We run assembly and machine-tending cells for small metal parts, and we repair our own equipment.
We need a floor-standing six-axis robot arm with an air-powered gripper, about 400 a year.

1. It handles 3 kg held centrally between the gripper's fingers, in any pose. The gripped part is up to 15 mm thick.
2. It reaches a gripped part 800 mm from the base's centreline, at shoulder height.
3. The base axis turns through at least 300°. Every axis reaches 150°/s. Positions repeat within 0.05 mm.
4. The wrist and the last 150 mm of the forearm, with the wrist straight, pass through a 130 mm round opening. Facing forward, the base and shoulder are at most 300 mm wide.
5. Arm and gripper weigh at most 35 kg and can be lifted in by hoist.
6. The cell's steel baseplate has four M10 threads on a 230 mm square. It also has two 8 mm dowels, at (−100, −100) and (100, 100) mm from the centre, seen from above with the arm's rear at +y.
7. The tool face follows ISO 9409-1-31.5-4-M5, so that we can fit other tools.
8. A separate cabinet supplies 200 V, 1 kVA. Shop air is 5 bar. All lines to the wrist run inside the arm.
9. If power or air fails, no axis drops and the gripper keeps its part.
10. The first three axes have mechanical stops that survive a full-speed run-in with 3 kg.
11. It works two shifts a day indoors, in dust and light oil mist.
12. Position survives a power cut. Replacing whatever preserves it must not lose it.
13. Every joint can be regreased without dismantling. Wiring can be replaced without soldering or splicing.
14. This is a mid-priced machine. Downtime and repairs count as much as the purchase price.

**Design reasoning**

**What 3 kg at the fingertips means**

The gripper is part of the arm, so the load sits at its pads and not at the flange. The pads' centre comes out 285 mm from the wrist centre. The work alone then loads the wrist with 3 × 9.81 × 0.285 = 8.4 N m. Gripper and wrist add about 1.1, which makes 9.5 N m.

For 800 mm of reach the wrist centre must lie 515 mm out. An arm of just that length would be straight there, with no freedom left to move outward. I make the shoulder offset 105, the lower arm 260 and the forearm 265, with its axis 50 above the elbow. Full stretch to the wrist is 105 + 260 + √(265² + 50²) = 635 mm.

**Where the lines and motors go**

| Choice | Taken | Alternative, and why it loses |
|---|---|---|
| Lower arm | Two side links: one driven, one pivoting freely and carrying the lines | One driven link: the lines would have to pass through a motor whose 30 mm stator bore is filled by its rotor. The free link gives them a 30 mm way |
| J5 motor | Across the forearm, 112.5 mm behind the wrist, with a belt | Motor on the wrist axis: 69 mm of motor beside a 48 mm wrist is 117 wide. With a 68 mm high forearm that is 135 over the corners, too big for the opening |
| Motor type | Frameless sets in turned cans | A housed 50 W servo with brake is over 100 mm long. With pulley and covers the forearm would be about 123 wide and 140 over the corners |
| J1 lines | On a spring band wound round the gear's pedestal | Up the middle of a hollow gear: the motor moves aside and needs a belt, pulleys and more bearings |

**Torque, axis by axis**

Needs are static, with the arm level and fully stretched; the arm's own share is estimated. Continuous torque is motor torque × ratio × 0.7.

| Axis | Needed, N m | Available, N m |
|---|---|---|
| J1 | no weight to hold | 0.64 × 120 × 0.7 = 53.8, set at 53 |
| J2 | work 24 + arm 37 = 61 | 0.64 × 160 × 0.7 = 71.7, set at 71 |
| J3 | work 16 + arm 10 = 26 | 0.32 × 120 × 0.7 = 27 |
| J4 | 9.5, wrist bent square | 11.2, but the gear allows 10 |
| J5 | 9.5 | 0.16 × 100 × 0.7 = 11.2 |
| J6 | 0.15, as the pads' centre lies 5 mm off the axis | 5.6, but the gear allows 3.5 |

J3 and J4 have the least in hand. Strain wave gears fit the slim housings, and each has a crossed roller bearing at its output. The gear sets are catalogue items in housings made to order, so the supplier must confirm ratings and bearing moments. J2's 210 N m peak calls for a high-torque set, as standard ones of size 25 stop near 176.

At J2's 210 N m peak, dowels can carry the torque without screw friction. The worst are two Ø6 on a 42 mm circle: 210 / 0.042 / 28.3 mm² = 177 MPa in shear. The softest ISO 2338 steel, of some 400 MPa, shears at about 240.

**Stopping a runaway axis**

J1 has a 42CrMo4 block let into the turning table, with a 30 mm thick urethane pad on each side. It meets a wedge cast in the base. J2 and J3 each have a steel lug running in a groove of the cable link, with urethane buffers at both ends. J2's full-speed energy is estimated at 25 J. At 26 MPa on a 12 × 18 mm buffer the force is 5.6 kN. A motor that still pushes with 210 N m adds at least 210 / 0.035 = 6 kN.

**A gripper that fails shut**

Two springs, one inside the other, close it and air opens it. The outer gives 8.2 N/mm × 16.5 mm = 135 N shut and 209 N open, the inner 4.1 × 16 = 66 N and 102 N. Air on the Ø32 piston gives 804 mm² × 0.5 MPa = 402 N, enough to open it against 209 + 102 = 311 N. Slotted jaws turn the 201 N of the shut springs into an estimated 67 N at each finger. Holding 3 kg then needs a friction of 29.4 / (2 × 67) = 0.22 at the rubber pads, before any acceleration.

A single spring would let go of the part when it breaks. If the outer one breaks here, the inner keeps the fingers shut, but with 22 N each, which needs a friction of 29.4 / (2 × 22) = 0.67. So oil on the pads, or a broken outer spring, can still drop a part that friction alone holds. The fingers must be shaped to hook round each part, as even twice the spring force would need 2 × 29.4 / (2 × 134) = 0.22 again at 1 g of acceleration.

**Making 400 a year**

| Pieces | Material | Process and what it asks |
|---|---|---|
| Base, turret, links, elbow housing and cover, forearm | A356 | Sand casting: too few for die-casting tools. 1.1° draft, walls mostly 6 mm, machined fits |
| Table, cans, flanges, pulleys, wrist ring | 6061 | Turned, with fits that belong together cut in one chucking |
| Wrist body and cap, forearm covers, fingers | 6061 | Milled |
| Shafts | 42CrMo4 | Turned, seats ground |
| Trunnions, journal, bearing retainers | C45 | Turned; the retainers' lugs milled |
| Tool flange, piston | 303 stainless | Turned |
| Connector and motor plates | DC01 | Laser-cut, zinc-plated |
| Turret and link covers | 5052 | Laser-cut |
| Cable drum, battery holder | PA12 | Sintered: hollow shapes without tooling |

Motors, gears, bearings, brakes, encoders, belts, seals and connectors are bought.

**Getting the lines past six joints**

Ten lines lie side by side on the J1 band, a 32 × 0.5 mm stainless strip. Above it, power, signals, air and earth pass the hollow J2 and J3 trunnions, then a 10 mm sleeve through the J4 shaft. At J5 they wind on a drum: 270° at 21.2 mm radius takes up 100 mm. Air crosses J6 through its hollow shaft.

Loose cores are crimped, threaded through and clicked into connector blocks. A worn harness is therefore replaced without soldering. J6's leads across J5 are the exception: they end in the motor, whose stator is bonded into the wrist body.

**Assembly and repair**

Motors, wrist and gripper are built on the bench. The forearm goes into the elbow housing. The base receives its gear, band and table, then the turret. The driven link, the elbow and the cable link follow. Harnesses are threaded and plugged in before the covers close.

Two battery packs keep the encoders' turn counts. Each channel has a spare plug, so a new pack goes in before the old one comes out. The connector plate draws out 80 mm for this. J1 to J3 have grease inlets and vents outside. J4 to J6 have none; they are packed at assembly and sealed.

**Check against the brief**

| Need | Verdict |
|---|---|
| 1. 3 kg, 15 mm | Holding torque to be checked on weighed parts: J3 is at 26 of 27 N m and J4 at 9.5 of 10, and the changes in 13 add weight. Pads open 17 mm at their narrow end: met. Grip missed: the flat pads hold by friction alone, and oil can drop the part. Fingers that hook round the buyer's parts have to be worked out, then tested on oily and thick ones, as the open pads splay by up to 8° each |
| 2. Reach 800 | Met: 635 + 285 = 920 mm |
| 3. Motion | J1's travel met: 304°, as the thick pads of 10 take 36° that 5 mm ones would leave. Speed to be tested: the slowest axis, J2, is set for 170°/s, which takes over 4,500 rpm from a motor rated near 3,000 (200 W at 0.64 N m). Even 150°/s takes 4,025, so its torque curve at 200 V must show this, or the winding must change. Repeatability: to be tested |
| 4. Opening, width | Met: about 112 mm over the forearm's corners; 268 mm at the base ring |
| 5. Mass, lifting | Met on the design mass of 30.5 kg; two M8 eyebolt threads, at some 95 kg each by DIN 580 even under 45° |
| 6. Baseplate | Bolts met: four Ø11 holes on 230 mm. Dowel fit not sure: both Ø8 holes are in place but round, and over 20 K the aluminium grows 283 × 20 × 0.00001 = 0.06 mm more than the steel. One must become a slot |
| 7. Tool face | Met: four M5 on 31.5 mm, Ø5 pin hole, Ø20 recess and rim. The rim is Ø40, which still clears the flange's screws; tools that centre on it wouldn't fit a Ø50 one |
| 8. Supply | Lines inside: met. 1 kVA: to be tested, as the motors' 650 W is output, before losses, and the brakes add 36 W |
| 9. Power or air loss | Axes met: all have brakes, and J2's holds 0.8 × 160 = 128 N m against 61, J3's 96 against 26, J4's and J5's 0.2 × 100 = 20 against 9.5, J6's 10 against 0.15. The springs keep gripping without air, but a sure hold on the part is missed, as in 1 |
| 10. Stops | J1 missed, J2 and J3 to be tested. J1's stop is sized for a static 10 kN only, and at 210°/s the axis brings some 25 × (210 / 170)² = 38 J. Squeezed by a third, its 20 × 20 × 30 mm pads of 90 Shore A give about 11 MPa × 400 mm² = 4.4 kN and take 4.4 × 10 / 2 = 22 J, so they need a wider face or a harder grade. J2's and J3's buffers, lugs and dowels have to be worked out with the motor's push. Inspect any stop after a blow |
| 11. Duty, dirt | Seals and gasketed covers fitted; to be tested. Two shifts are some 4,000 h a year, for which the life of gears, belts and bearings is still to be calculated |
| 12. Position | Met: a pack's 1.6 Ah lasts 1,600 h at 1 mA, and the spare plug bridges its change. The change interval must be set from the encoders' true draw |
| 13. Greasing, wiring | Greasing missed on J4 to J6: they must be opened. Each needs an inlet and a vent, for which the slim housings may have to grow, at J5 and J6 within the 130 − 112 = 18 mm that the opening leaves. Wiring missed for J6's leads. They need plugs in the wrist, whose cap may have to grow. Met elsewhere, though the other motors' own leads are changed with the motor |
| 14. Price | Not costed: parts, assembly and repair hours need pricing |

Three weak spots remain. The harnesses twist over short lengths at J2 to J4, so their life is unproven until they are cycled on a rig. The fatigue margin of the gripper's outer spring is thin, an estimated 1.13; it needs a lower stress range. In some poses the wrist can strike the body, so the controller gets keep-out zones round the base, the turret and the lower arm.

**A grip that is still too weak**

The model that follows doesn't have the hooked fingers, the grease inlets and vents of J4 to J6, the plugs for J6's leads, the dowel's slot or stronger J1 pads, and can't be released without them. The fingers come first, as a part could fall.

design.py (build123d, millimetres) builds the pieces and their assembly, and ends with product, the parts list, where each made piece names the folder of its shop programs. Its other words: bodies: what moves as one, the first standing still; joins: how the copies of a body hold; joints: a tree, each at 0 in the pose drawn; stops: copies that meet at the end of a range; loops: pins that close a linkage; couples: gears, screws, belts and cables; springs: their two ends; cables: drawn only; order: each copy with the way it comes from, and how far; show: about six seconds of the product at work; stands: false if it is held, hung or bolted down; mounted: what a wall, door or bench holds; along: threaded on before the wire is fixed; yearly: how many are made in a year; spec: the ratings, loads, sizes and flows of such a product; drives: what moves each axis; tools: tool points with their payload; unit: two parts of one bought reducer or screw. Part 1 of 5:

FILE: design.py
"""Six-axis arm for 3 kg, with an air gripper on its flange."""
import math
from dataclasses import dataclass
from functools import cache

from build123d import *

# ------------------------------------------------------------------ axes and pose
SHOULDER_X, SHOULDER_Z = 105, 344
LOWER_ARM, ELBOW_RISE, FOREARM = 260, 50, 265
LINK_ANGLE, FOREARM_ANGLE, TOOL_ANGLE = 140, 27.5, -64.3  # above the horizontal
RANGES = {"J1": (-242, 62),  # +-152 about the base's front; the connector box is its back
          "J2": (0, 200), "J3": (-47.5, 212.5), "J4": (-180, 180), "J5": (-43.2, 226.8), "J6": (-350, 350)}

# ------------------------------------------------------------------ workshop sizes
DRAFT = 1.1
LEAN = math.tan(math.radians(DRAFT))
WALL = 6  # of the castings
LEAD = 0.5  # lead-in chamfer
SLIP, SNUG, TIGHT, EASY = 0.04, 0.01, 0.02, 0.01  # on the diameter of a pilot, a bearing's seat, a press fit and a hole that slides over a dowel
SHEAR_PLAY = 0.1  # round a dowel that only backs up a joint's screws
SPRING_ROOM = 0.8  # for the wave spring that preloads a shaft's bearings
PITCH, FINE = {2.5: 0.45, 3: 0.5, 4: 0.7, 5: 0.8, 6: 1, 8: 1.25, 10: 1.5, 12: 1}, {12}
CLEARANCE = {2.5: 2.9, 3: 3.4, 4: 4.5, 5: 5.5, 6: 6.6, 8: 9, 10: 11}
CAP_HEAD = {2.5: 4.5, 3: 5.5, 4: 7, 5: 8.5, 6: 10}
COUNTERBORE = {2.5: 5, 3: 6.2, 4: 8, 5: 10}
HEX_KEY = {2.5: 2, 3: 2.5, 4: 3, 5: 4, 6: 5}
BUTTON_KEY = {3: 2, 4: 2.5, 5: 3, 6: 4, 10: 6}
BEARINGS = {"686": (6, 13, 5), "688": (8, 16, 5), "6900": (10, 22, 6), "6803": (17, 26, 5),
            "6807": (35, 47, 7), "6810": (50, 65, 7)}  # bore, outside, width
SEAT = {number: outside - SNUG for number, (_, outside, _) in BEARINGS.items()}
SLIDING_SEAT = {number: outside + 2 * EASY for number, (_, outside, _) in BEARINGS.items()}
CIRCLIPS = {8: (7.6, 0.8), 10: (9.6, 1)}  # DIN 471: groove's diameter, thickness
SMALL_SEAL, J4_SEAL = (8, 12, 3), (17, 23, 3)  # shaft, outside, width
POST_D = {3: 4.2, 4: 7.1}  # of the standoffs, by their thread
UP, DOWN = (Align.CENTER, Align.CENTER, Align.MIN), (Align.CENTER, Align.CENTER, Align.MAX)

# ------------------------------------------------------------------ base and J1
FOOT, FOOT_T, FOOT_BOLT_PITCH = 254, 14, 230
BOLT_GRIP = 11  # of the foot bolts in the cell's steel baseplate
DRUM_R, DRUM_TOP, DRUM_WALL, DRUM_BLEND = 119, 183, 8, 3
BOX_W, BOX_H, BOX_END, BOX_WALL = 128, 124, 158, 10  # connector box behind the drum
PEDESTAL_R, PEDESTAL_TOP, DECK_T = 62, 147, 14
STOP_R, STOP_BASE, STOP_SUNK, STOP_SCREW_PITCH = 89, (20, 36, 12), 4, 24  # J1 hard stop: a steel block let into the table; its pads just pass the table's seal
STOP_BLADE, STOP_PAD_T, STOP_PLAY, BASE_LUG_H = (9, 22), 30, 1, 48  # its pads meet a lug in the drum STOP_PLAY degrees past the range
# J1's lines lie side by side on a spring band that stands on a tray, and winds round the pedestal like a clock spring.
# It has room for 100 degrees one way and 320 the other; it also lets the connector plate out by 80, to change the batteries.
TROUGH_FLOOR, TRAY_R, TRAY_T, TRAY_POST, TRAY_PCD, TRAY_NOTCH, LINER_T = FOOT_T - 4, 107, 6, 40, 172, 36, 1
COIL_T, COIL_H, COIL_FROM, COIL_ARCS = 0.5, 32, 60, [(105, 18), *((r, 180) for r in (104, 102, 99, 94, 88, 81, 75))]  # radius and degrees of each arc, clockwise
COIL_FOOT_X, COIL_FOOT, COIL_BEND_R, COIL_EYE_ARC, COIL_POST, DRIVER_POST = 2, 6.5, 4, 300, 40, 120  # its foot is screwed to a post on the plate, its eye goes round one under the table
LINE_D, LINE_COUNT, GROMMET = 3, 10, (38, 11)
RING_R, RING_SPLIT, RING_TOP, RING_PCD = 134, 191, 195, 253
TABLE_UNDER, TABLE_TOP, TABLE_SPIGOT_R, TABLE_PILOT_R, TABLE_PLAY = 177, 194, 106, 108, 0.25
BLOCK_X, BLOCK_POST_PITCH, BLOCK_POST, TABLE_EARTH_AT = -45, 76, 80, (-60, 62)  # the turret's connector block stands on two posts, close under the hatch
PANEL_T, SOCKET_X, SOCKET_W, SOCKET_H, SOCKET_DEEP, SOCKET_PITCH = 3, (-42, -17), 18, 58, 18, 70
USER_AT, AIR_AT, GREASE_AT, VENT_AT, EARTH_AT, FITTING_L, TAG_T = (8, 37), (25, 44), (33, 33), (44, 41.5), (-29.5, 45), 12, 0.8
FLAG_AT = (3, 5.5, 1.4)  # where the earth lead leaves a flag terminal
BOARD_AT, BOARD_W, BOARD_H, BOARD_T, BOARD_PITCH, STANDOFF = (26, 9), 48, 34, 1.6, (40, 26), 8
BOARD_PLUGS = {"BT1": (-11, 10), "BT2": (-11, -1), "J3": (11, 10), "J4": (11, -1), "J5": (0, -12)}  # packs, spares, output
BATTERY_AT, BATTERY, BATTERY_PITCH, BATTERY_PLAY, FOAM_T = (25, -29.5), (36, 15, 15), 23, 0.6, 1  # a sleeved ER14335, on its pad as squeezed
HOLDER_WALL, HOLDER_SCREWS, INSERT_L = 1.5, [(-11, 0), (11, 0)], 5

# ------------------------------------------------------------------ turret
TURRET_HALF, TURRET_CORNER, TURRET_EDGE = 85, 20, 12
TURRET_SIDE = [(-87, RING_TOP), (82, RING_TOP), (77, 290), (54, 387), (-84, 337)]
TURRET_ROOM = [(-81, RING_TOP), (76, RING_TOP), (71, 289), (50, 379), (-78, 333)]
DOME_R, DOME_Z = 133, 131
VALLEY_W, VALLEY_AT, VALLEY_SLOPE, VALLEY_FRONT = 88, (-30, 0, 338), 20, 360  # between the two cheeks
HATCH, HATCH_COVER, HATCH_PITCH, HATCH_T = (68, 62), (88, 78), (74, 62), 2
NECK_HALF, NECK_SIDE = 68, [(70, 282), (122, 308), (100, VALLEY_FRONT), (40, VALLEY_FRONT), (40, 282)]
NECK_ROOM = [(60, 284), (112, 312), (95, 353), (40, 353), (40, 284)]
PORTS = [(-17, 291.5), (-17, 262.5)]
EYE_AT, EYE_DEPTH = (25, 63), 13  # a thread for an eyebolt in each cheek

# ------------------------------------------------------------------ barrels of J2 and J3, side links
BARREL_R, BARREL_END, COLLAR_R, COLLAR_END = 40, 86, 45.5, 94
DRIVE_FACE, BARREL_RIB, IDLE_RIB = 60, 32, 70  # from the middle plane
LINK_IN, LINK_OUT, LINK_R, LINK_BACK, LINK_PCD, LINK_CLOCK = 95, 121, 48, 14, 76, -5
LINK_BOSS_R, LINK_BOSS_H = 44, 1  # the driven link's round ends stand a little proud of its bar
LINK_FLOOR, WELL_FLOOR, CHANNEL_FLOOR, CHANNEL_SILL, WELL_R, CHANNEL_W, CHANNEL_Y = 19, 9, 19, 21.5, 25, 26, 15  # from the inner face
LINK_PAD_INSET, LINK_PAD_H, LINK_COVER_T = 4, 6, 2  # the cable link's cover sits on a raised pad, on the far side
MOTOR_TURNS, GREASE_ANGLES = {"J2": 200, "J3": 135}, [(40, 160), (340, 130)]  # where the leads leave each motor; each reducer's inlet and vent
TRUNNION_BORE, TRUNNION_PCD, RETAINER_PCD = 32, 41, 73
# Hard stops of J2 and J3. At full speed with 3 kg the arm and its rotor bring 25 J to J2's two buffers and 15 J to J3's one;
# that squeezes them by a fifth, at about 26 MPa and 5.6 kN, and the groove has room for their bulge.
STOP_LUG, STOP_LUG_H, STOP_LUG_ARC, LUG_TURNS = (29, 41.5), 19.5, 12, {"J2": 180, "J3": 300}  # radii, height, degrees each way
STOP_GROOVE, STOP_GROOVE_DEPTH, STOP_GROOVE_CORNER = (27.5, 42), 19, 3.2
BUFFER, BUFFER_H, BUFFER_ARC, BUFFER_PLAY, BUFFERS = (29, 41), 18, 30, 1, {"J2": 2, "J3": 1}  # the lug meets them BUFFER_PLAY degrees past the range; so many lie at each end
TIE_MOUNT_X, TIE_MOUNT_T, LINK_EARTH_X = (76, 184), 2, 130  # in the cable channel

# ------------------------------------------------------------------ elbow housing
ELBOW_HALF, ELBOW_EDGE, ELBOW_FRONT, ELBOW_TOP, ELBOW_SEAM = 82, 12, 61, 114, -72
ELBOW_SIDE = [(ELBOW_FRONT, -15), (ELBOW_FRONT, ELBOW_TOP), (-86, ELBOW_TOP), (-102, 29), (-42, -15)]
ELBOW_ROOM = [(55, -9), (55, 108), (-81, 108), (-95, 32), (-40, -9)]
ELBOW_COVER_SCREWS = [(y, z) for y in (-68, 68) for z in (32, 100)]
ELBOW_JUNCTION_AT, ELBOW_JUNCTION_TILT = (-57, 70), 45
ELBOW_BLOCK_AT, ELBOW_EARTH_AT = (-36, -32, 70), (25, 23)
LAMP_AT, OUTLET_AT = (-54, 0), (13, -8)  # the outlet's hole lets a key reach the hollow pulley
BULKHEAD_X, J4_SEAT_X, J4_BOSS_R, J4_BELT_SLOPE, J4_PLATE_X = 20, 30, 44, 25, 7

# ------------------------------------------------------------------ forearm
ROOT_X, DISC_X, DISC_T, DISC_R = 54, 62, 4, 54
FORE_R, FORE_TIP, FORE_HALF, FORE_OUT, FORE_WALL = 34, 272, 41, 46, 5
FORK_HALF, FORK_X, NOSE_R = 25.5, 198, 12
BELT_FLOOR, BELT_SEAT, CABLE_FLOOR, COVER_ROOM = 32, 31, 35.5, 3
COVER_SCREWS = [(x, z) for x in (79, 155, 256) for z in (-29.5, 29.5)]
FORE_JUNCTION_X, FORE_EARTH_AT, ROOT_PILOT_L = 103, (96, 21), 2.5
LOOP_R, LOOP_X, LOOP_WRAP, LOOP_W = 10.6, (183, 227), 60, 7  # J6's lines in the fork: bend radius, their rolling and their fixed bend, degrees on the drum, width
FORK_TIE_X, FORK_TIE_SEAT, FORK_TIE_SUNK = 205, (24, 13), 1

# ------------------------------------------------------------------ wrist and tool, along J6 from the wrist centre
WRIST_DEEP, WRIST_WIDE, WRIST_BACK, WRIST_FRONT, WRIST_EDGE = 76, 48, -47, 52, 1.5
CAP, CAP_H, CAP_R, CAP_ROOM, CAP_SCREWS = (54, 40), 12, 10, 6, [(-21, -5), (21, 5)]
WRIST_FLOOR, WRIST_ROOM_R, WRIST_LOBE_R, WRIST_DUCT, WRIST_DUCT_D = -14, 17, 7, (-16.5, 10.5), 12
WRIST_EARTH_R, WRIST_EARTH_ANGLE, WRIST_EARTH_SEAT = 20.5, 37, (11, 6)  # under the cap; the seat's diameter and depth
J6_RING_D, J6_RING_END, J6_CASE_D, J6_CASE_END = 60, 60, 47, 80
FLANGE_D, FLANGE_FACE = 40, 87.5
TOOL_PCD, TOOL_PILOT, TOOL_PIN, TOOL_PIN_ANGLE = 31.5, 20, 5, 270  # ISO 9409-1-31.5-4-M5
CYLINDER_D, CYLINDER_END, ROD_D = 45, 128, 8
PISTON_D, ADAPTER_D, ADAPTER_T, YOKE_PCD = 32, 40.2, 8, 38.5
YOKE_D, YOKE_T, PRONG_W, PRONG_IN, PRONG_OUT, PRONG_ENDS = 51, 8, 24, 16, 20, (175, 189)
HAND_TOP, HAND_END, HAND_WIDTHS, HAND_HALF = 172, 212, (29, 39), 19
HAND_ROOM, HAND_PIN_AT, PRONG_PIN_AT = (22.4, 26), (-7.5, 177), (3, 175.5)
PIVOT_Z, CROSS_PIN_Z, CROSS_PIN, SLOT_ANGLE, STROKE = 206, 180, (4, 22), 14, (0, 9)  # shut, open
LEVERS = [(4.3, 7.7), (-11.15, -7.75)]  # a jaw has one on each side of the rod, so that it can't twist the piston; 0.05 of end play
JAW_TOP, JAW_END, JAW_W, JAW_Y = 214.5, 222, 26, (1.5, 13)
FINGER_TOP, FINGER_END, FINGER_ROOT, FINGER_TIP, FINGER_IN, FINGER_T = 220.5, 302, 18, (-12, -3), 2, (10, 6.5)
FINGER_KNEE, PAD, PAD_AT, PAD_LEAN = (5, 262), (8, 32), (-5, 285), 9  # the rubber pads meet when the gripper is shut

# ------------------------------------------------------------------ motors and belts
FLANGE_R, FLANGE_T, CAN_FLANGE_T, MOTOR_PCD, HUB_PCD, MOTOR_PILOT = 36, 10, 4, 62, 33, 24
CAN_D, CAN_END, STATOR_D, STATOR_SEAT, MAIN_CORE, MAIN_BRAKE_PCD = 54, -74, 50, -62, 13, 40
MAIN_BRAKE, MAIN_ENCODER = (50, 20), (34, 14)  # diameter, length
BRAKE_SPIGOT, ENCODER_SPIGOT = 2, (14, 1)  # a brake's spigot holds its motor's rear bearing; an encoder's centres it on the brake
HUB_PIN_PCD, MOTOR_PIN_PCD, SPLINE_PIN_PCD = 42, 64, 77
WAVE_SEATS, WAVE_HUB, WAVE_BORE, WAVE_WASHER_T, SHAFT_FLAT, PULLEY_FLAT = {"J1": 8, "J2": 36}, 11, 8, 3, 3.5, 2.5
SMALL_CAN_D, SMALL_CAN_END, SMALL_STATOR, SMALL_CORE, SMALL_PCD, SMALL_PILOT = 37, -44, (32, 28), 10, 28, 20
SHIELD_END, SMALL_BRAKE, SMALL_ENCODER, SMALL_BRAKE_PCD = -46, (32, 13), (20, 10), 26
BELT_PITCH, BELT_W, BELT_TEETH, PULLEY_TEETH = 4.5, 5, {"J4": 44, "J5": 70}, 20
PULLEY_D, PULLEY_L, PULLEY_Z = 27.9, 6.6, 6
GROOVE_DEPTH, GROOVE_ROOT_R, GROOVE_FLANK, GROOVE_TIP_R, TOOTH_PLAY = 1.83, 1.3, 18, 0.4, 0.1  # S4.5M
PLATE_T, PLATE_EARS = 3, 26
CENTRES = {joint: (teeth - PULLEY_TEETH) * BELT_PITCH / 2 for joint, teeth in BELT_TEETH.items()}
BLOCK_W, BLOCK_SIZES, JUNCTION_PITCH = 30, {"Turret": (66, 14), "Elbow": (66, 14), "Forearm": (32, 31.5)}, 15  # connector blocks: width, length and height, screws
PLUG_T, PLUG_H = 8, 14  # how thick a plug is, and how far it stands out to be gripped


# ================================================================== helpers
def polar(r, angle):
    return r * math.cos(math.radians(angle)), r * math.sin(math.radians(angle))


def level(z, out=1):
    """The plane at height z, looking up or down."""
    return Plane((0, 0, z), (1, 0, 0), (0, 0, out))


def flank(y, x=0, z=0):
    """The plane at y, looking away from the middle."""
    return Plane((x, y, z), (1, 0, 0), (0, math.copysign(1, y), 0))


def across(x, out=1, z=0):
    """The plane at x, looking forward or back."""
    return Plane((x, 0, z), (0, 1, 0), (out, 0, 0))


def spots(plane, points):
    return [plane.location * Pos(*point) for point in points]


def ring(plane, pcd, count, start=0):
    return spots(plane, [polar(pcd / 2, start + 360 * k / count) for k in range(count)])


def corners(plane, pitch):
    return spots(plane, [(sx * pitch[0] / 2, sy * pitch[1] / 2) for sx, sy in ((-1, -1), (1, -1), (1, 1), (-1, 1))])


def chamfered(profile):
    """The corners of a profile; a third number chamfers its corner."""
    points = []
    for before, here, after in zip([profile[-1], *profile], profile, [*profile[1:], profile[0]]):
        if len(here) == 2:
            points.append(here)
            continue
        for other in (before, after):
            share = here[2] / math.dist(here[:2], other[:2])
            points.append((here[0] + share * (other[0] - here[0]), here[1] + share * (other[1] - here[1])))
    return points


def half_section(profile):
    """A turned piece's section from its (radius, z) corners."""
    return Face(Wire.make_polygon([(r, 0, z) for r, z in chamfered(profile)]))


def tube(bore, outside, z0, z1, edge=0.3):
    return [(bore / 2, z0, edge), (outside / 2, z0, edge), (outside / 2, z1, edge), (bore / 2, z1, edge)]


@dataclass
class Holes:
    """Like holes; each place lies at a mouth with its z out of the metal."""
    places: list
    d: float
    depth: float
    thread: float = 0  # the size of the tap
    thread_depth: float = 0
    seat_d: float = 0  # counterbore
    seat: float = 0
    countersunk: bool = False
    reamed: bool = False
    through: bool = True

    def heads(self, frame=Location()):
        return [frame * place * Pos(0, 0, -self.seat) for place in self.places]


def tapped(places, m, depth, through=False):
    return Holes(places, {8: 6.8}.get(m, m - PITCH[m]), depth if through else depth + 3 * PITCH[m], m, depth, through=through)


def clear(places, m, depth, seat=0, countersunk=False):
    return Holes(places, CLEARANCE[m], depth, seat_d=2.24 * m if countersunk else COUNTERBORE.get(m, 0) * bool(seat),
                 seat=seat, countersunk=countersunk)


def reamed(places, d, depth):
    return Holes(places, d, depth, reamed=True)


def pinned(places, d, depth, fast=False, through=False):
    """Holes for dowels, which are fast in one piece and slide in the other."""
    return Holes(places, d - TIGHT if fast else d + EASY, depth, reamed=True, through=through)


def zero_mark(*places):
    """A drilled dot. Those on the two sides of a joint stand in line in the pose at which its encoder is set"""
    return Holes(list(places), 1.5, 0.5, through=False)


def outward(r, angle, z, x=0):
    """The place at radius r on an upright cylinder about x, looking away from its axis."""
    return Pos(x, 0, z) * Rot(0, 0, angle) * across(r).location


def drill(*sets):
    for holes in sets:
        steps = [(holes.seat_d, holes.seat)] * bool(holes.seat) + [(holes.thread, holes.thread_depth)] * bool(holes.thread)
        steps += [(holes.d, holes.depth)] * (holes.depth > holes.thread_depth)
        section, top = [(0, 0)], 0
        for d, depth in steps:
            section, top = section + [(d / 2, -top), (d / 2, -depth)], depth
        if holes.countersunk:
            section[1:2] = [(holes.seat_d / 2, 0), (holes.d / 2, (holes.d - holes.seat_d) / 2)]
        with Locations(*holes.places):
            add(Solid.revolve(half_section([*section, (0, -top)]), 360, Axis.Z), mode=Mode.SUBTRACT)


@dataclass
class Bore:
    """A stepped bore below a plane: (diameter, depth) for each step. The diameters in fits are finely bored, with a lead-in."""
    mouth: Plane
    steps: list
    fits: tuple = ()


def bore(*bores):
    for hole in bores:
        section, top = [(0, 0)], 0
        for d, depth in hole.steps:
            section += [(d / 2 + LEAD, -top), (d / 2, -top - LEAD)] if d in hole.fits else [(d / 2, -top)]
            section, top = section + [(d / 2, -depth)], depth
        with Locations(hole.mouth.location):
            add(Solid.revolve(half_section([*section, (0, -top)]), 360, Axis.Z), mode=Mode.SUBTRACT)


def slab(side, half, pivot=(0, 0), lean=(0, LEAN)):
    """A side outline, half to each side of the middle plane at the pivot; its flanks lean in along x and z for draft."""
    with BuildPart() as block:
        with BuildSketch(Plane.XZ):
            Polygon(*side, align=None)
        extrude(amount=half + 20, both=True)
        for s in (-1, 1):
            split(bisect_by=Plane((pivot[0], s * half, pivot[1]), z_dir=(lean[0], s, lean[1])), keep=Keep.BOTTOM)
    return block.part


def rod(plane, r, z0, z1):
    """A round bar along the normal of a plane."""
    return Solid.make_cylinder(r, z1 - z0, plane.offset(z0))


def sector(radii, start, end, corner):
    """The part of a ring between two angles, with round corners."""
    with BuildSketch() as part:
        with BuildLine():
            for r in radii:
                CenterArc((0, 0), r, start, end - start)
            for angle in (start, end):
                Line(*(polar(r, angle) for r in radii))
        make_face()
        fillet(part.vertices(), corner)
    return part.sketch


def turned(profile, *holes):
    with BuildPart() as piece:
        revolve(half_section(profile), Axis.Z)
        drill(*holes)
    return piece.part


# ================================================================== base
J1_SEAT = PEDESTAL_TOP - 2
J1_OUTER_D, J1_OUTER_PCD, J1_INNER_D, J1_INNER_PCD, J1_OUTER_T, J1_UNIT_T = 110, 102, 88, 80, 22, 34  # size 25 hat unit
PANEL = Plane((0, BOX_END, BOX_H / 2), (-1, 0, 0), (0, 1, 0))
PANEL_PITCH = (BOX_W - BOX_WALL - 2, BOX_H - BOX_WALL - 2)
FOOT_HOLES = clear(corners(level(FOOT_T), (FOOT_BOLT_PITCH, FOOT_BOLT_PITCH)), 10, FOOT_T)
FOOT_DOWELS = Holes(spots(level(0, -1), [(-100, 100), (100, -100)]), 8, 9, reamed=True, through=False)
DRUM_BORE = Bore(level(DRUM_TOP), [(224, 5)], (224,))
PEDESTAL_BORE = Bore(level(PEDESTAL_TOP), [(J1_OUTER_D, PEDESTAL_TOP - J1_SEAT)], (J1_OUTER_D,))
PEDESTAL_TAPS = tapped(ring(level(J1_SEAT), J1_OUTER_PCD, 12), 4, 9)
GREASE_X, GREASE_Z = (-25, 25), 20  # inlet and outlet lie across the cup from each other; their tubes pass under the cable tray
GREASE_TAPS = tapped(spots(level(J1_SEAT), [(x, 0) for x in GREASE_X]), 6, DECK_T - 2, through=True)
GREASE_WAY = Holes(spots(flank(PEDESTAL_R), [(0, -GREASE_Z)]), 12, 14)
TRAY_TOP, TRAY_SPOTS = TROUGH_FLOOR + TRAY_POST + TRAY_T, [polar(TRAY_PCD / 2, a) for a in (30, 150, 270)]
TRAY_POST_HOLES = clear([Pos(spot) * Rot(180, 0, 0) for spot in TRAY_SPOTS], 4, TROUGH_FLOOR, countersunk=True)
TRAY_HOLES = clear(spots(level(TRAY_T), TRAY_SPOTS), 4, TRAY_T, countersunk=True)
BASE_MARK = zero_mark(outward(DRUM_R - LEAN * (TABLE_UNDER - FOOT_T), 90, TABLE_UNDER))
PANEL_TAPS = tapped(corners(PANEL, PANEL_PITCH), 4, 9)


@cache
def base_skin():
    with BuildPart() as skin:
        with BuildSketch():
            RectangleRounded(FOOT, FOOT, 5)
        extrude(amount=FOOT_T, taper=DRAFT)
        fillet(skin.edges().group_by(Axis.Z)[-1], 2)
        with Locations((0, 0, FOOT_T)):
            Cone(DRUM_R, DRUM_R - LEAN * (DRUM_TOP - FOOT_T), DRUM_TOP - FOOT_T, align=UP)
        fillet([e for e in skin.edges().filter_by(GeomType.CIRCLE) if abs(e.radius - DRUM_R) < 0.01], DRUM_BLEND)
        box = slab([(-BOX_END, 0), (-60, 0), (-60, BOX_H), (-BOX_END, BOX_H)], BOX_W / 2 + 1).rotate(Axis.Z, -90)
        add(box.fillet(5, box.edges().filter_by(Axis.Y).group_by(Axis.Z)[-1]))
    return skin.part


def base_lug():
    """A wedge whose flanks lie flat against the stop's pads"""
    c, s = polar(1, 90 - RANGES["J1"][1] - STOP_PLAY)
    aside = STOP_BLADE[0] / 2 + STOP_PAD_T
    flank_ = [((y * s - aside) / c, y) for y in ((STOP_R - STOP_BASE[0] / 2) * c + aside * s, DRUM_R - DRUM_WALL + 2)]
    with BuildPart() as lug:
        with BuildSketch(level(TABLE_UNDER + STOP_SUNK - STOP_BASE[2] - 2)):
            Polygon(*flank_, *((-x, y) for x, y in flank_[::-1]), align=None)
        extrude(amount=-BASE_LUG_H)
    return lug.part


@cache
def base_room():
    """The cable trough round the pedestal, and the tunnel to the connector plate."""
    inner, floor = DRUM_R - DRUM_WALL, TROUGH_FLOOR
    with BuildPart() as room:
        revolve(half_section([(PEDESTAL_R, floor, 4), (inner, floor, 4), (inner - 3, DRUM_TOP), (0, DRUM_TOP),
                              (0, PEDESTAL_TOP), (PEDESTAL_R, PEDESTAL_TOP)]), Axis.Z)
        with BuildSketch(PANEL):
            RectangleRounded(BOX_W - 2 * BOX_WALL, BOX_H - 2 * BOX_WALL - 2, 12)
        extrude(amount=-(BOX_END - 85))
        add(base_lug(), mode=Mode.SUBTRACT)
    return room.part


def pedestal_room():
    return turned([(0, 0), (PEDESTAL_R - 7, 0), (PEDESTAL_R - 12, PEDESTAL_TOP - DECK_T, 5), (0, PEDESTAL_TOP - DECK_T)])


def make_base():
    with BuildPart() as base:
        add(base_skin())
        add([base_room(), pedestal_room()], mode=Mode.SUBTRACT)
        bore(DRUM_BORE, PEDESTAL_BORE)
        drill(FOOT_HOLES, FOOT_DOWELS, PEDESTAL_TAPS, GREASE_TAPS, GREASE_WAY, PANEL_TAPS, TRAY_POST_HOLES, BASE_MARK)
    return base.part


def make_cable_tray():
    """The smooth floor of the cable band; its notch passes the stop's lug on the way in"""
    with BuildPart() as tray:
        with BuildSketch():
            Circle(TRAY_R)
            Circle(PEDESTAL_R + LINER_T, mode=Mode.SUBTRACT)
            with Locations((0, TRAY_R)):
                RectangleRounded(TRAY_NOTCH, 2 * (TRAY_R - STOP_R + STOP_BASE[0] / 2 + 1), 2, mode=Mode.SUBTRACT)
        extrude(amount=TRAY_T)
        drill(TRAY_HOLES)
    return tray.part


def coil_arcs():
    """Centre, radius, first and last angle of each arc of the band, and then of its eye."""
    arcs, centre, angle, last = [], Vector(), COIL_FROM, COIL_ARCS[0][0]
    for r, sweep in [*COIL_ARCS, ((POST_D[4] + COIL_T + 0.1) / 2, COIL_EYE_ARC)]:
        centre = centre + Vector(polar(last - r, angle))
        arcs.append(((centre.X, centre.Y), r, angle, angle - sweep))
        angle, last = angle - sweep, r
    return arcs


def lead_out(y, aside=0):
    """The point at y of the band's straight, which runs from its first arc to its foot."""
    c, s = polar(1, COIL_FROM)
    return (COIL_ARCS[0][0] + aside - y * s) / c, y


*COIL, COIL_EYE = coil_arcs()
COIL_FOOT_Y, LINE_ASIDE = BOX_END - COIL_POST - COIL_T / 2, (COIL_T + LINE_D) / 2 + 0.1
COIL_HOLE = clear([flank(COIL_FOOT_Y + COIL_T / 2, COIL_FOOT_X, COIL_H / 2).location], 3, COIL_T)
RISER_R = math.hypot(*COIL_EYE[0]) + COIL_EYE[1] + LINE_ASIDE


def make_cable_band():
    """Bent to the shape in which it lies at J1 = 0, so that J1's travel stresses it by 300 MPa at most"""
    with BuildPart() as band:
        with BuildSketch():
            with BuildLine():
                FilletPolyline((COIL_FOOT_X - COIL_FOOT, COIL_FOOT_Y), lead_out(COIL_FOOT_Y), polar(COIL_ARCS[0][0], COIL_FROM), radius=COIL_BEND_R)
                for centre, r, start, end in [*COIL, COIL_EYE]:
                    CenterArc(centre, r, start % 360, end - start)
            trace(line_width=COIL_T)
        extrude(amount=COIL_H, dir=(0, 0, 1))
        drill(COIL_HOLE)
    return band.part


PANEL_TOP = level(PANEL_T)
PANEL_HOLES = clear(corners(PANEL_TOP, PANEL_PITCH), 4, PANEL_T)
SOCKET_TAPS = tapped(spots(PANEL_TOP, [(x, s * SOCKET_PITCH / 2) for x in SOCKET_X for s in (-1, 1)]), 3, PANEL_T, True)
STANDOFF_HOLES = Holes(corners(Plane((*BOARD_AT, PANEL_T)), BOARD_PITCH), POST_D[3], PANEL_T)
COIL_POST_HOLE = clear(spots(PANEL_TOP, [(-COIL_FOOT_X, TRAY_TOP + (COIL_H - BOX_H) / 2)]), 3, PANEL_T)
BATTERY_HOLES = clear(spots(Plane((*BATTERY_AT, PANEL_T)), HOLDER_SCREWS), 3, PANEL_T)
PANEL_PORTS = [Holes(spots(PANEL_TOP, [at]), d, PANEL_T) for at, d in ((USER_AT, 12.2), (AIR_AT, 8.2), (GREASE_AT, 8.2), (VENT_AT, 8.2), (EARTH_AT, CLEARANCE[4]))]


def make_connector_plate():
    with BuildPart() as plate:
        with BuildSketch():
            RectangleRounded(BOX_W - 2, BOX_H - 2, 4)
            with Locations(*[(x, 0) for x in SOCKET_X]):
                RectangleRounded(SOCKET_W + 0.6, SOCKET_H + 0.6, 1, mode=Mode.SUBTRACT)
        extrude(amount=PANEL_T)
        drill(PANEL_HOLES, SOCKET_TAPS, STANDOFF_HOLES, COIL_POST_HOLE, BATTERY_HOLES, *PANEL_PORTS)
    return plate.part


POCKET = (BATTERY[0] + BATTERY_PLAY, BATTERY[1] + BATTERY_PLAY, BATTERY[2] + FOAM_T)
HOLDER = (POCKET[0] + 2 * HOLDER_WALL, BATTERY_PITCH + POCKET[1] + 2 * HOLDER_WALL, POCKET[2] + HOLDER_WALL)
HOLDER_INSERTS = Holes(spots(level(0), HOLDER_SCREWS), 4, 7, through=False)


def make_battery_holder():
    """A pocket for each pack, with a notch for its lead; the connector plate shuts them."""
    with BuildPart() as holder:
        with BuildSketch():
            RectangleRounded(*HOLDER[:2], 4)
        extrude(amount=-HOLDER[2])
        with BuildSketch(), GridLocations(0, BATTERY_PITCH, 1, 2):
            RectangleRounded(*POCKET[:2], 2.5)
        extrude(amount=-POCKET[2], mode=Mode.SUBTRACT)
        with Locations((-BATTERY[0] / 2, 0)), GridLocations(0, BATTERY_PITCH, 1, 2):
            Box(8, 4, 10, align=DOWN, mode=Mode.SUBTRACT)
        drill(HOLDER_INSERTS)
    return holder.part


BOARD_HOLES = Holes(corners(level(BOARD_T), BOARD_PITCH), 3.2, BOARD_T)


def make_battery_board():
    with BuildPart() as board:
        Box(BOARD_W, BOARD_H, BOARD_T, align=UP)
        drill(BOARD_HOLES)
    return board.part


# ================================================================== table and turret
TABLE = [(MOTOR_PILOT / 2, TABLE_UNDER + 2, LEAD), (J1_INNER_D / 2, TABLE_UNDER + 2), (J1_INNER_D / 2, TABLE_UNDER, LEAD),
         (TABLE_SPIGOT_R, TABLE_UNDER, 0.8), (TABLE_SPIGOT_R, DRUM_TOP + 1), (RING_R, DRUM_TOP + 1, 2.5), (RING_R, RING_SPLIT, 0.3),
         (TABLE_PILOT_R - TABLE_PLAY / 2, RING_SPLIT), (TABLE_PILOT_R - TABLE_PLAY / 2, TABLE_TOP, LEAD), (MOTOR_PILOT / 2, TABLE_TOP, LEAD)]
TABLE_T = TABLE_TOP - TABLE_UNDER
TABLE_RIM_TAPS = tapped(ring(level(RING_SPLIT), RING_PCD, 12), 5, RING_SPLIT - DRUM_TOP - 1, True)
TABLE_HOLES = clear(ring(level(TABLE_TOP), J1_INNER_PCD, 12, 15), 4, TABLE_T)
TABLE_MOTOR_TAPS = tapped(ring(level(TABLE_TOP), MOTOR_PCD, 8, 22.5), 4, 9)
STOP_SCREW_SPOTS = [(STOP_R, s * STOP_SCREW_PITCH / 2) for s in (-1, 1)]
TABLE_STOP_HOLES = clear(spots(level(TABLE_TOP), STOP_SCREW_SPOTS), 6, TABLE_T - STOP_SUNK)
TABLE_JUNCTION_HOLES = clear(spots(level(TABLE_TOP), [(BLOCK_X, s * BLOCK_POST_PITCH / 2) for s in (-1, 1)]), 4, TABLE_T)
TABLE_PIN = pinned(ring(level(RING_SPLIT), RING_PCD, 1, 105), 5, RING_SPLIT - DRUM_TOP - 1, True, True)  # clocks the turret
TABLE_MARK = zero_mark(outward(RING_R, 90, RING_SPLIT - 2.5))
DRIVER_HOLE = clear(spots(level(TABLE_TOP), [COIL_EYE[0]]), 4, TABLE_T)
TABLE_EARTH_TAP = tapped(spots(level(TABLE_TOP), [TABLE_EARTH_AT]), 3, 7)


def grommet_outline(grow=0):
    with BuildSketch() as outline, Locations((-RISER_R, 0)):
        SlotOverall(GROMMET[0] + grow, GROMMET[1] + grow, rotation=90)
    return outline.sketch


def stop_base(play=0):
    with BuildSketch() as outline, Locations((STOP_R, 0)):
        RectangleRounded(STOP_BASE[0] + play, STOP_BASE[1] + play, 4.5)
    return outline.sketch


def make_table():
    with BuildPart() as table:
        revolve(half_section(TABLE), Axis.Z)
        extrude(level(TABLE_UNDER) * stop_base(SLIP), STOP_SUNK, mode=Mode.SUBTRACT)
        extrude(level(TABLE_UNDER) * grommet_outline(), TABLE_T, mode=Mode.SUBTRACT)
        drill(TABLE_RIM_TAPS, TABLE_HOLES, TABLE_MOTOR_TAPS, TABLE_STOP_HOLES, TABLE_JUNCTION_HOLES, DRIVER_HOLE, TABLE_EARTH_TAP, TABLE_PIN, TABLE_MARK)
    return table.part


STOP_TAPS = tapped(spots(level(0), STOP_SCREW_SPOTS), 6, STOP_BASE[2], True)


def make_stop_block():
    """Its base sits in the table's pocket, which takes the blow off the screws; the blade carries a pad on each side"""
    with BuildPart() as block:
        extrude(stop_base(), -STOP_BASE[2])
        with Locations((STOP_R, 0, -STOP_BASE[2])):
            Box(STOP_BASE[0], *STOP_BLADE, align=DOWN)
        drill(STOP_TAPS)
    return block.part


MOTOR_SHOULDER = DRIVE_FACE - FLANGE_T - CAN_FLANGE_T
SLEEVE_D, DUST_SEAL_D, DUST_SEAL_W = 70, 78, 5


MOTOR_PIN_ANGLE, RETAINER_PIN_SPOTS = 135, [polar(RETAINER_PCD / 2, a) for a in (60, 120, 240, 300)]


def barrel_cuts(joint, x, z):
    """The bores, threads and dowel holes of a barrel whose axis passes through x, z: drive end, then cable end."""
    seat = flank(-MOTOR_SHOULDER, x, z).rotated((0, -MOTOR_TURNS[joint], 0))
    end = flank(BARREL_END, x, z).rotated((0, LUG_TURNS[joint], 0))
    return (Bore(flank(-COLLAR_END, x, z), [(DUST_SEAL_D, DUST_SEAL_W), (2 * FLANGE_R, COLLAR_END - MOTOR_SHOULDER),
                                            (CAN_D + 1, COLLAR_END - BARREL_RIB)], (DUST_SEAL_D, 2 * FLANGE_R)),
            tapped(ring(seat, MOTOR_PCD, 8, 22.5), 4, MOTOR_SHOULDER - BARREL_RIB, True), pinned(ring(seat, MOTOR_PIN_PCD, 2, MOTOR_PIN_ANGLE), 5, 10.5, True),
            Bore(flank(BARREL_END, x, z), [(SEAT["6810"], 8), (60, BARREL_END - IDLE_RIB)], (SEAT["6810"],)),
            tapped(ring(end, RETAINER_PCD, 6, 30), 3, 6.5), pinned(spots(end, RETAINER_PIN_SPOTS), 4, 6.5, True))


def lead_notch(joint, x, z):
    """Lets a motor's leads through the barrel's rib, laid flat along its can"""
    u, v = polar(CAN_D / 2 + 1, MOTOR_TURNS[joint])
    return rod(Plane.XZ.shift_origin((x + u, 0, z + v)), 5.5, BARREL_RIB - 8, MOTOR_SHOULDER + 3)


def barrel_skin(x, z):
    axis = Plane.XZ.shift_origin((x, 0, z))
    return [rod(axis, BARREL_R, -BARREL_END, BARREL_END), rod(axis, COLLAR_R, BARREL_END, COLLAR_END)]


def barrel_room(x, z):
    return rod(Plane.XZ.shift_origin((x, 0, z)), BARREL_R - WALL, -IDLE_RIB, BARREL_RIB)


VALLEY = Plane(Pos(VALLEY_AT) * Rot(0, -VALLEY_SLOPE, 0))
HATCH_SEAT = VALLEY.offset(-1)
J2_BORE, J2_TAPS, J2_PINS, J2_IDLE_BORE, J2_IDLE_TAPS, J2_IDLE_PINS = barrel_cuts("J2", SHOULDER_X, SHOULDER_Z)
TURRET_PILOT = Bore(level(RING_SPLIT, -1), [(2 * TABLE_PILOT_R, 5)], (2 * TABLE_PILOT_R,))
RING_HOLES = clear(ring(level(RING_TOP), RING_PCD, 12), 5, RING_TOP - RING_SPLIT)
RING_PIN = pinned([place * Pos(0, 0, RING_TOP - RING_SPLIT) for place in TABLE_PIN.places], 5, RING_TOP - RING_SPLIT, through=True)
HATCH_TAPS = tapped(corners(HATCH_SEAT, HATCH_PITCH), 4, 7, True)
PORT_FACE = TURRET_HALF - 2.5
PORT_SEATS = [Bore(flank(-TURRET_HALF, x, z), [(21, TURRET_HALF - PORT_FACE)]) for x, z in PORTS]
PORT_TAPS = tapped(spots(flank(-PORT_FACE), PORTS), 10, 7, True)
(CHEEK_X1, CHEEK_Z1), (CHEEK_X0, CHEEK_Z0) = TURRET_SIDE[-2:]
CHEEK_RISE = (CHEEK_Z1 - CHEEK_Z0) / (CHEEK_X1 - CHEEK_X0)
CHEEK_TOP = Plane((EYE_AT[0], 0, CHEEK_Z0 + CHEEK_RISE * (EYE_AT[0] - CHEEK_X0)), (1, 0, CHEEK_RISE), (-CHEEK_RISE, 0, 1))
EYE_TAPS = tapped(spots(CHEEK_TOP, [(0, s * EYE_AT[1]) for s in (-1, 1)]), 8, EYE_DEPTH, True)


def valley(grow, depth):
    """The space between the cheeks, grown sideways and deepened."""
    rise, (x, _, z) = math.tan(math.radians(VALLEY_SLOPE)), VALLEY_AT
    floor = [(-120, z - depth + rise * (-120 - x)), (x + (VALLEY_FRONT - z) / rise, VALLEY_FRONT - depth), (120, VALLEY_FRONT - depth)]
    space = slab([*floor, (120, 420), (-120, 420)], VALLEY_W / 2 + grow, (0, z), (0, -2 * LEAN))
    return space.fillet(3, [e for e in space.edges() if e.center().Z < VALLEY_FRONT + 1 and abs(e.center().Y) > 10 and abs(e.center().X) < 119])


def turret_block(side, half, corner, edge):
    block = slab(side, half, (0, RING_TOP))
    top = max(block.faces(), key=lambda f: f.normal_at().Z)
    block = block.fillet(corner, [e for e in block.edges() if e not in top.edges() and abs(e.center().Y) > 10 and e.center().Z > RING_TOP + 1])
    return block.fillet(edge, max(block.faces(), key=lambda f: f.normal_at().Z).edges())


def dome(radius, z0):
    with BuildPart() as cap:
        with Locations((0, 0, DOME_Z)):
            Sphere(radius, rotation=(0, 0, 45))
        split(bisect_by=level(z0), keep=Keep.TOP)
    return cap.part


@cache
def turret_skin():
    with BuildPart() as skin:
        add(turret_block(TURRET_SIDE, TURRET_HALF, TURRET_CORNER, TURRET_EDGE))
        add(valley(0, 0), mode=Mode.SUBTRACT)
        revolve(half_section([(0, RING_SPLIT), (RING_R, RING_SPLIT), (RING_R - 0.1, RING_TOP, 1.5), (0, RING_TOP)]), Axis.Z)
        add(dome(DOME_R, RING_TOP))
        add(slab(NECK_SIDE, NECK_HALF, (0, SHOULDER_Z)))
        add(barrel_skin(SHOULDER_X, SHOULDER_Z))
    return skin.part


@cache
def turret_room():
    with BuildPart() as room:
        add(turret_block(TURRET_ROOM, TURRET_HALF - WALL, TURRET_CORNER - WALL, TURRET_EDGE - WALL))
        add([valley(WALL, 8), *(rod(Plane(eye), 9, -EYE_DEPTH, 0) for eye in EYE_TAPS.places)], mode=Mode.SUBTRACT)
        add(dome(DOME_R - WALL, RING_TOP + 1))
        add(rod(Plane.XY, TABLE_PILOT_R - 2, RING_SPLIT, RING_TOP + 1))
        with BuildSketch(Plane.XZ.offset(BARREL_RIB - 2)):
            Polygon(*NECK_ROOM, align=None)
        extrude(amount=BARREL_RIB - 2 + NECK_HALF - WALL, dir=(0, 1, 0))
        add([barrel_room(SHOULDER_X, SHOULDER_Z), lead_notch("J2", SHOULDER_X, SHOULDER_Z)])
        with BuildSketch(VALLEY):
            RectangleRounded(*HATCH, 14)
        extrude(amount=-12)
    return room.part


def hatch_seat():
    with BuildSketch() as seat:
        RectangleRounded(HATCH_COVER[0] + 2, HATCH_COVER[1] + 2, 7)
    return seat.sketch


def make_turret():
    with BuildPart() as turret:
        add(turret_skin())
        add(turret_room(), mode=Mode.SUBTRACT)
        extrude(HATCH_SEAT * hatch_seat(), 2, mode=Mode.SUBTRACT)
        bore(TURRET_PILOT, J2_BORE, J2_IDLE_BORE, *PORT_SEATS)
        drill(RING_HOLES, RING_PIN, J2_TAPS, J2_PINS, J2_IDLE_TAPS, J2_IDLE_PINS, HATCH_TAPS, PORT_TAPS, EYE_TAPS)
    return turret.part


HATCH_HOLES = clear(corners(level(HATCH_T), HATCH_PITCH), 4, HATCH_T)


def make_turret_cover():
    with BuildPart() as cover:
        with BuildSketch():
            RectangleRounded(*HATCH_COVER, 6)
        extrude(amount=HATCH_T)
        drill(HATCH_HOLES)
    return cover.part


# ================================================================== side links
# Each is built on its inner face, J2 at the origin; hand is 1 for the driven link and -1 for the cable link.
LINK_T = LINK_OUT - LINK_IN
CABLE_LINK_T = LINK_T - LINK_COVER_T + LINK_PAD_H
LINK_ENDS = (0, LOWER_ARM)
SPLINE_D = 85
LINK_POCKETS = [Bore(Plane((x, 0, 0), (1, 0, 0), (0, 0, -1)), [(SPLINE_D, LINK_FLOOR)], (SPLINE_D,)) for x in LINK_ENDS]
LINK_HOLES = clear([p for x in LINK_ENDS for p in ring(Plane((x, 0, LINK_T)), LINK_PCD, 12, LINK_CLOCK)], 4, LINK_T - LINK_FLOOR, 2)
SPLINE_PIN_ANGLE, GREASE_PORT_Z = LINK_CLOCK + 15, LINK_FLOOR - 5
LINK_PINS = pinned([p for x in LINK_ENDS for p in ring(Plane((x, 0, LINK_FLOOR), (1, 0, 0), (0, 0, -1)), SPLINE_PIN_PCD, 2, -SPLINE_PIN_ANGLE)], 5, 4.5, True)
LINK_GREASE_TAPS = tapped([outward(LINK_R - 0.2, a, GREASE_PORT_Z, x) for x, angles in zip(LINK_ENDS, GREASE_ANGLES) for a in angles], 5, LINK_R - SPLINE_D / 2, True)
LINK_COVER_SPOTS = ([(x + s * u, v) for x, s in zip(LINK_ENDS, (1, -1)) for u, v in (polar(LINK_PCD / 2, a) for a in range(90, 331, 30))]
                    + [(x, y) for x in (95, 165) for y in (LINK_R - 9, 9 - LINK_BACK)])
LINK_COVER_TAPS = tapped(spots(level(CABLE_LINK_T), LINK_COVER_SPOTS), 4, 7)
LINK_COVER_HOLES = clear(spots(level(LINK_COVER_T), LINK_COVER_SPOTS), 4, LINK_COVER_T)
TRUNNION_SEATS = [Bore(Plane((x, 0, 0), (1, 0, 0), (0, 0, -1)), [(50, 2), (TRUNNION_BORE + 0.5, WELL_FLOOR)], (50,)) for x in LINK_ENDS]
TRUNNION_FACES = [Bore(Plane((x, 0, WELL_FLOOR + 1)), [(50, 2)]) for x in LINK_ENDS]
TRUNNION_HOLES = clear([p for x in LINK_ENDS for p in ring(Plane((x, 0, WELL_FLOOR - 1)), TRUNNION_PCD, 6, 30)], 4, WELL_FLOOR - 1)
TIE_MOUNT_TAPS = tapped([Pos(x, CHANNEL_Y, CHANNEL_FLOOR) * Rot(0, 0, turn) for x, turn in zip(TIE_MOUNT_X, (0, 180))], 3, 6)
LINK_EARTH_TAP = tapped([Pos(LINK_EARTH_X, CHANNEL_Y - 4.5, CHANNEL_FLOOR) * Rot(0, 0, 180)], 3, 7)
LUG_ANGLES = {"J2": LUG_TURNS["J2"] + LINK_ANGLE, "J3": LUG_TURNS["J3"] + LINK_ANGLE - FOREARM_ANGLE}  # on the cable link
STOP_GROOVES = {joint: (x, *(angle - end + s * (STOP_LUG_ARC + BUFFER_PLAY + BUFFERS[joint] * BUFFER_ARC) for end, s in zip(RANGES[joint][::-1], (-1, 1))))
                for x, (joint, angle) in zip(LINK_ENDS, LUG_ANGLES.items())}
LINK_MARKS = zero_mark(*(outward(LINK_R - 0.15, angle, 8, x) for x, angle in zip(LINK_ENDS, LUG_ANGLES.values())))

def link_outline(hand, inset=0):
    """Two round ends, and a bar that runs flush with them along the front."""
    with BuildSketch() as outline:
        with Locations(*[(x, 0) for x in LINK_ENDS]):
            Circle(LINK_R - inset)
        with Locations((LOWER_ARM / 2, -hand * (LINK_R - LINK_BACK) / 2)):
            Rectangle(LOWER_ARM, LINK_R + LINK_BACK - 2 * inset)
        fillet([v for v in outline.vertices() if abs(v.Y - hand * (LINK_BACK - inset)) < 0.01], 3 + inset)
    return outline.sketch


@cache
def link_skin(hand, thickness, inner_edge, outer_edge):
    """Each is drafted toward its hollow side."""
    with BuildPart() as skin:
        extrude(level(thickness * (hand > 0), -hand) * link_outline(-1), thickness, taper=DRAFT)
        fillet(skin.faces().sort_by(Axis.Z)[-1].edges(), outer_edge)
        fillet(skin.faces().sort_by(Axis.Z)[0].edges(), inner_edge)
    return skin.part


@cache
def driven_link_skin():
    bar, r = LINK_T - LINK_BOSS_H, LINK_BOSS_R
    boss = turned([(0, bar - 2), (r, bar - 2), (r, bar - 0.6), (r - 1.5, LINK_T), (0, LINK_T)])
    return link_skin(1, bar, 3, 6).fuse(*(Pos(x) * boss for x in LINK_ENDS))


@cache
def cable_link_skin():
    with BuildPart() as skin:
        add(link_skin(-1, CABLE_LINK_T - LINK_PAD_H, 6, 3))
        extrude(level(CABLE_LINK_T - LINK_PAD_H) * link_outline(-1, LINK_PAD_INSET), LINK_PAD_H, taper=2)
    return skin.part


@cache
def rib_pockets(stock=0):
    """Three pockets in the inner face, with ribs between them"""
    with BuildPart() as pockets:
        with BuildSketch(level(-stock)):
            with Locations((LOWER_ARM / 2, (LINK_BACK - LINK_R) / 2)), GridLocations(54, 0, 3, 1):
                RectangleRounded(49, LINK_R + LINK_BACK - 2 * WALL, 8)
        extrude(amount=LINK_FLOOR + stock, taper=2)
        fillet(pockets.edges().group_by(Axis.Z)[-1], 3)
    return pockets.part


def make_driven_link():
    with BuildPart() as link:
        add(driven_link_skin())
        add(rib_pockets(), mode=Mode.SUBTRACT)
        bore(*LINK_POCKETS)
        drill(LINK_HOLES, LINK_PINS, LINK_GREASE_TAPS)
    return link.part


@cache
def cable_channel():
    """A well over each trunnion, and a run between them, with a sill where it crosses a stop groove."""
    with BuildPart() as run:
        for floor, short, narrower in ((CHANNEL_SILL, 6, 0), (CHANNEL_FLOOR, STOP_GROOVE[1] + WALL, 1)):
            with BuildSketch(level(floor)), Locations((LOWER_ARM / 2, CHANNEL_Y)):
                RectangleRounded(LOWER_ARM - 2 * short, CHANNEL_W - narrower, 11)
            extrude(amount=CABLE_LINK_T - floor + 4, taper=-2)
        fillet(run.edges().group_by(Axis.Z)[0], 1.5)
    with BuildPart() as wells:
        with BuildSketch(level(WELL_FLOOR)), Locations(*[(x, 0) for x in LINK_ENDS]):
            Circle(WELL_R)
        extrude(amount=CABLE_LINK_T - WELL_FLOOR + 4, taper=-2)
        fillet(wells.edges().group_by(Axis.Z)[0], 1.5)
    return run.part.fuse(wells.part)


def stop_groove(x, start, end):
    return Pos(x) * sector(STOP_GROOVE, start, end, STOP_GROOVE_CORNER)


def make_cable_link():
    with BuildPart() as link:
        add(cable_link_skin())
        add(cable_channel(), mode=Mode.SUBTRACT)
        for groove in STOP_GROOVES.values():
            extrude(stop_groove(*groove), STOP_GROOVE_DEPTH, dir=(0, 0, 1), mode=Mode.SUBTRACT)
        bore(*TRUNNION_SEATS, *TRUNNION_FACES)
        drill(TRUNNION_HOLES, LINK_COVER_TAPS, TIE_MOUNT_TAPS, LINK_EARTH_TAP, LINK_MARKS)
    return link.part


def make_link_cover():
    with BuildPart() as cover:
        extrude(link_outline(-1, LINK_PAD_INSET + 0.5), LINK_COVER_T)
        drill(LINK_COVER_HOLES)
    return cover.part


# The cable end of a barrel: z = 0 is the barrel's end face.
IDLE_GAP = LINK_IN - BARREL_END
RETAINER_T = COLLAR_END - BARREL_END
RETAINER_NOSE_D = BEARINGS["6810"][1] - 0.4  # holds the bearing down, and stands clear of its seat
RETAINER = [(STOP_LUG[0], -1, 0.3), (RETAINER_NOSE_D / 2, -1, 0.3), (RETAINER_NOSE_D / 2, 0), (COLLAR_R, 0, 1), (COLLAR_R, RETAINER_T, LEAD), (STOP_LUG[0], RETAINER_T)]
RETAINER_HOLES = clear(ring(level(RETAINER_T), RETAINER_PCD, 6, 30), 3, RETAINER_T, 3.2)
RETAINER_PINS = Holes(spots(level(RETAINER_T), RETAINER_PIN_SPOTS), 4 + SHEAR_PLAY, RETAINER_T)
RETAINER_MARK = zero_mark(outward(COLLAR_R, 0, RETAINER_T / 2))
TRUNNION = [(TRUNNION_BORE / 2, -11, 2), (27, -11, LEAD), (27, -8), (25, -8), (25, -1), (25 - SLIP / 2, 0),
            (25 - SLIP / 2, IDLE_GAP + 1.8, LEAD), (TRUNNION_BORE / 2, IDLE_GAP + 1.8, LEAD)]
TRUNNION_TAPS = tapped(ring(level(IDLE_GAP + 1.8), TRUNNION_PCD, 6, 30), 4, 9)
SPACER = tube(50.1, 54, -1, IDLE_GAP)
CABLE_BUSH = [(TRUNNION_BORE / 2 - 1, -12, 0.6), (20, -12), (20, -11), (TRUNNION_BORE / 2, -11), (TRUNNION_BORE / 2, 18, 0.3), (TRUNNION_BORE / 2 - 1, 18, 0.3)]  # lines the trunnion and the link's floor


def stop_lug():
    return sector(STOP_LUG, -STOP_LUG_ARC, STOP_LUG_ARC, 1)


def make_bearing_retainer():
    """Its lug runs in a groove of the cable link, and meets a buffer just beyond the joint's range; four dowels place it and pass the blow to the barrel."""
    with BuildPart() as retainer:
        revolve(half_section(RETAINER), Axis.Z)
        extrude(level(RETAINER_T) * stop_lug(), STOP_LUG_H, dir=(0, 0, 1))
        drill(RETAINER_HOLES, RETAINER_PINS, RETAINER_MARK)
    return retainer.part


def make_trunnion():
    return turned(TRUNNION, TRUNNION_TAPS)


def make_trunnion_spacer():
    return turned(SPACER)


# ================================================================== elbow housing
J4_OUTER_D, J4_OUTER_PCD, J4_INNER_D, J4_INNER_PCD, J4_OUTER_T = 70, 64, 50, 44, 17  # size 14 hollow hat unit
J4_AXIS = across(0, 1, ELBOW_RISE)
J4_MOTOR = Plane(J4_AXIS.location * Rot(0, 0, J4_BELT_SLOPE) * Pos(CENTRES["J4"], 0, J4_PLATE_X - PLATE_T))
J4_POSTS = [J4_MOTOR.location * Pos(0, s * PLATE_EARS, PLATE_T) * Rot(180, 0, 0) for s in (-1, 1)]
J3_BORE, J3_TAPS, J3_PINS, J3_IDLE_BORE, J3_IDLE_TAPS, J3_IDLE_PINS = barrel_cuts("J3", 0, 0)
J4_BEARING_X = BULKHEAD_X + J4_SEAL[2] + 0.5
J4_BORE = Bore(across(ELBOW_FRONT, 1, ELBOW_RISE), [(d, ELBOW_FRONT - x) for d, x in (
    (DUST_SEAL_D, ELBOW_FRONT - DUST_SEAL_W), (J4_OUTER_D + 3, J4_SEAT_X + 3), (J4_INNER_D, J4_SEAT_X), (SLIDING_SEAT["6803"], J4_BEARING_X), (J4_SEAL[1], BULKHEAD_X))],
    (DUST_SEAL_D, J4_INNER_D, SLIDING_SEAT["6803"], J4_SEAL[1]))
J4_HOLES = clear(ring(across(BULKHEAD_X, -1, ELBOW_RISE), J4_INNER_PCD, 6), 3, J4_SEAT_X - BULKHEAD_X)
POST_TAPS = tapped(J4_POSTS, 4, 9)
SEAM = Plane((ELBOW_SEAM, 0, 0), (0, 0, 1), (-1, 0, 0))
SEAM_TAPS = tapped(spots(SEAM, [(z, y) for y, z in ELBOW_COVER_SCREWS]), 4, 9)
ELBOW_EARTH_TAP = tapped([SEAM.location * Pos(ELBOW_EARTH_AT[::-1]) * Rot(0, 0, -90)], 3, 7)
ELBOW_JUNCTION_FACE = ELBOW_HALF - 8.5
ELBOW_JUNCTION = (Pos(ELBOW_JUNCTION_AT[0], -ELBOW_JUNCTION_FACE, ELBOW_JUNCTION_AT[1]) * Rot(0, ELBOW_JUNCTION_TILT, 0) * Rot(-90, 0, 0))
ELBOW_JUNCTION_HOLES = clear([ELBOW_JUNCTION * Pos(0, s * JUNCTION_PITCH / 2, -8) * Rot(180, 0, 0) for s in (-1, 1)], 3, 8, 2)
ELBOW_TOP_TAPS = tapped(spots(level(ELBOW_TOP), [LAMP_AT, OUTLET_AT]), 12, WALL, True)
ELBOW_MARK = zero_mark(*spots(across(ELBOW_FRONT, 1, ELBOW_RISE), [(DISC_R + 3, 0)]))


def elbow_block(side, half, edge, lean_x=0):
    """The whole elbow; lean_x gives the rear cover its draft, from the seam back."""
    side = [(x, z + lean_x * (x - ELBOW_SEAM) * (z > ELBOW_RISE)) for x, z in side]
    block = slab(side, half, (ELBOW_SEAM, 0), (-lean_x, LEAN))
    return block.fillet(edge, block.edges())
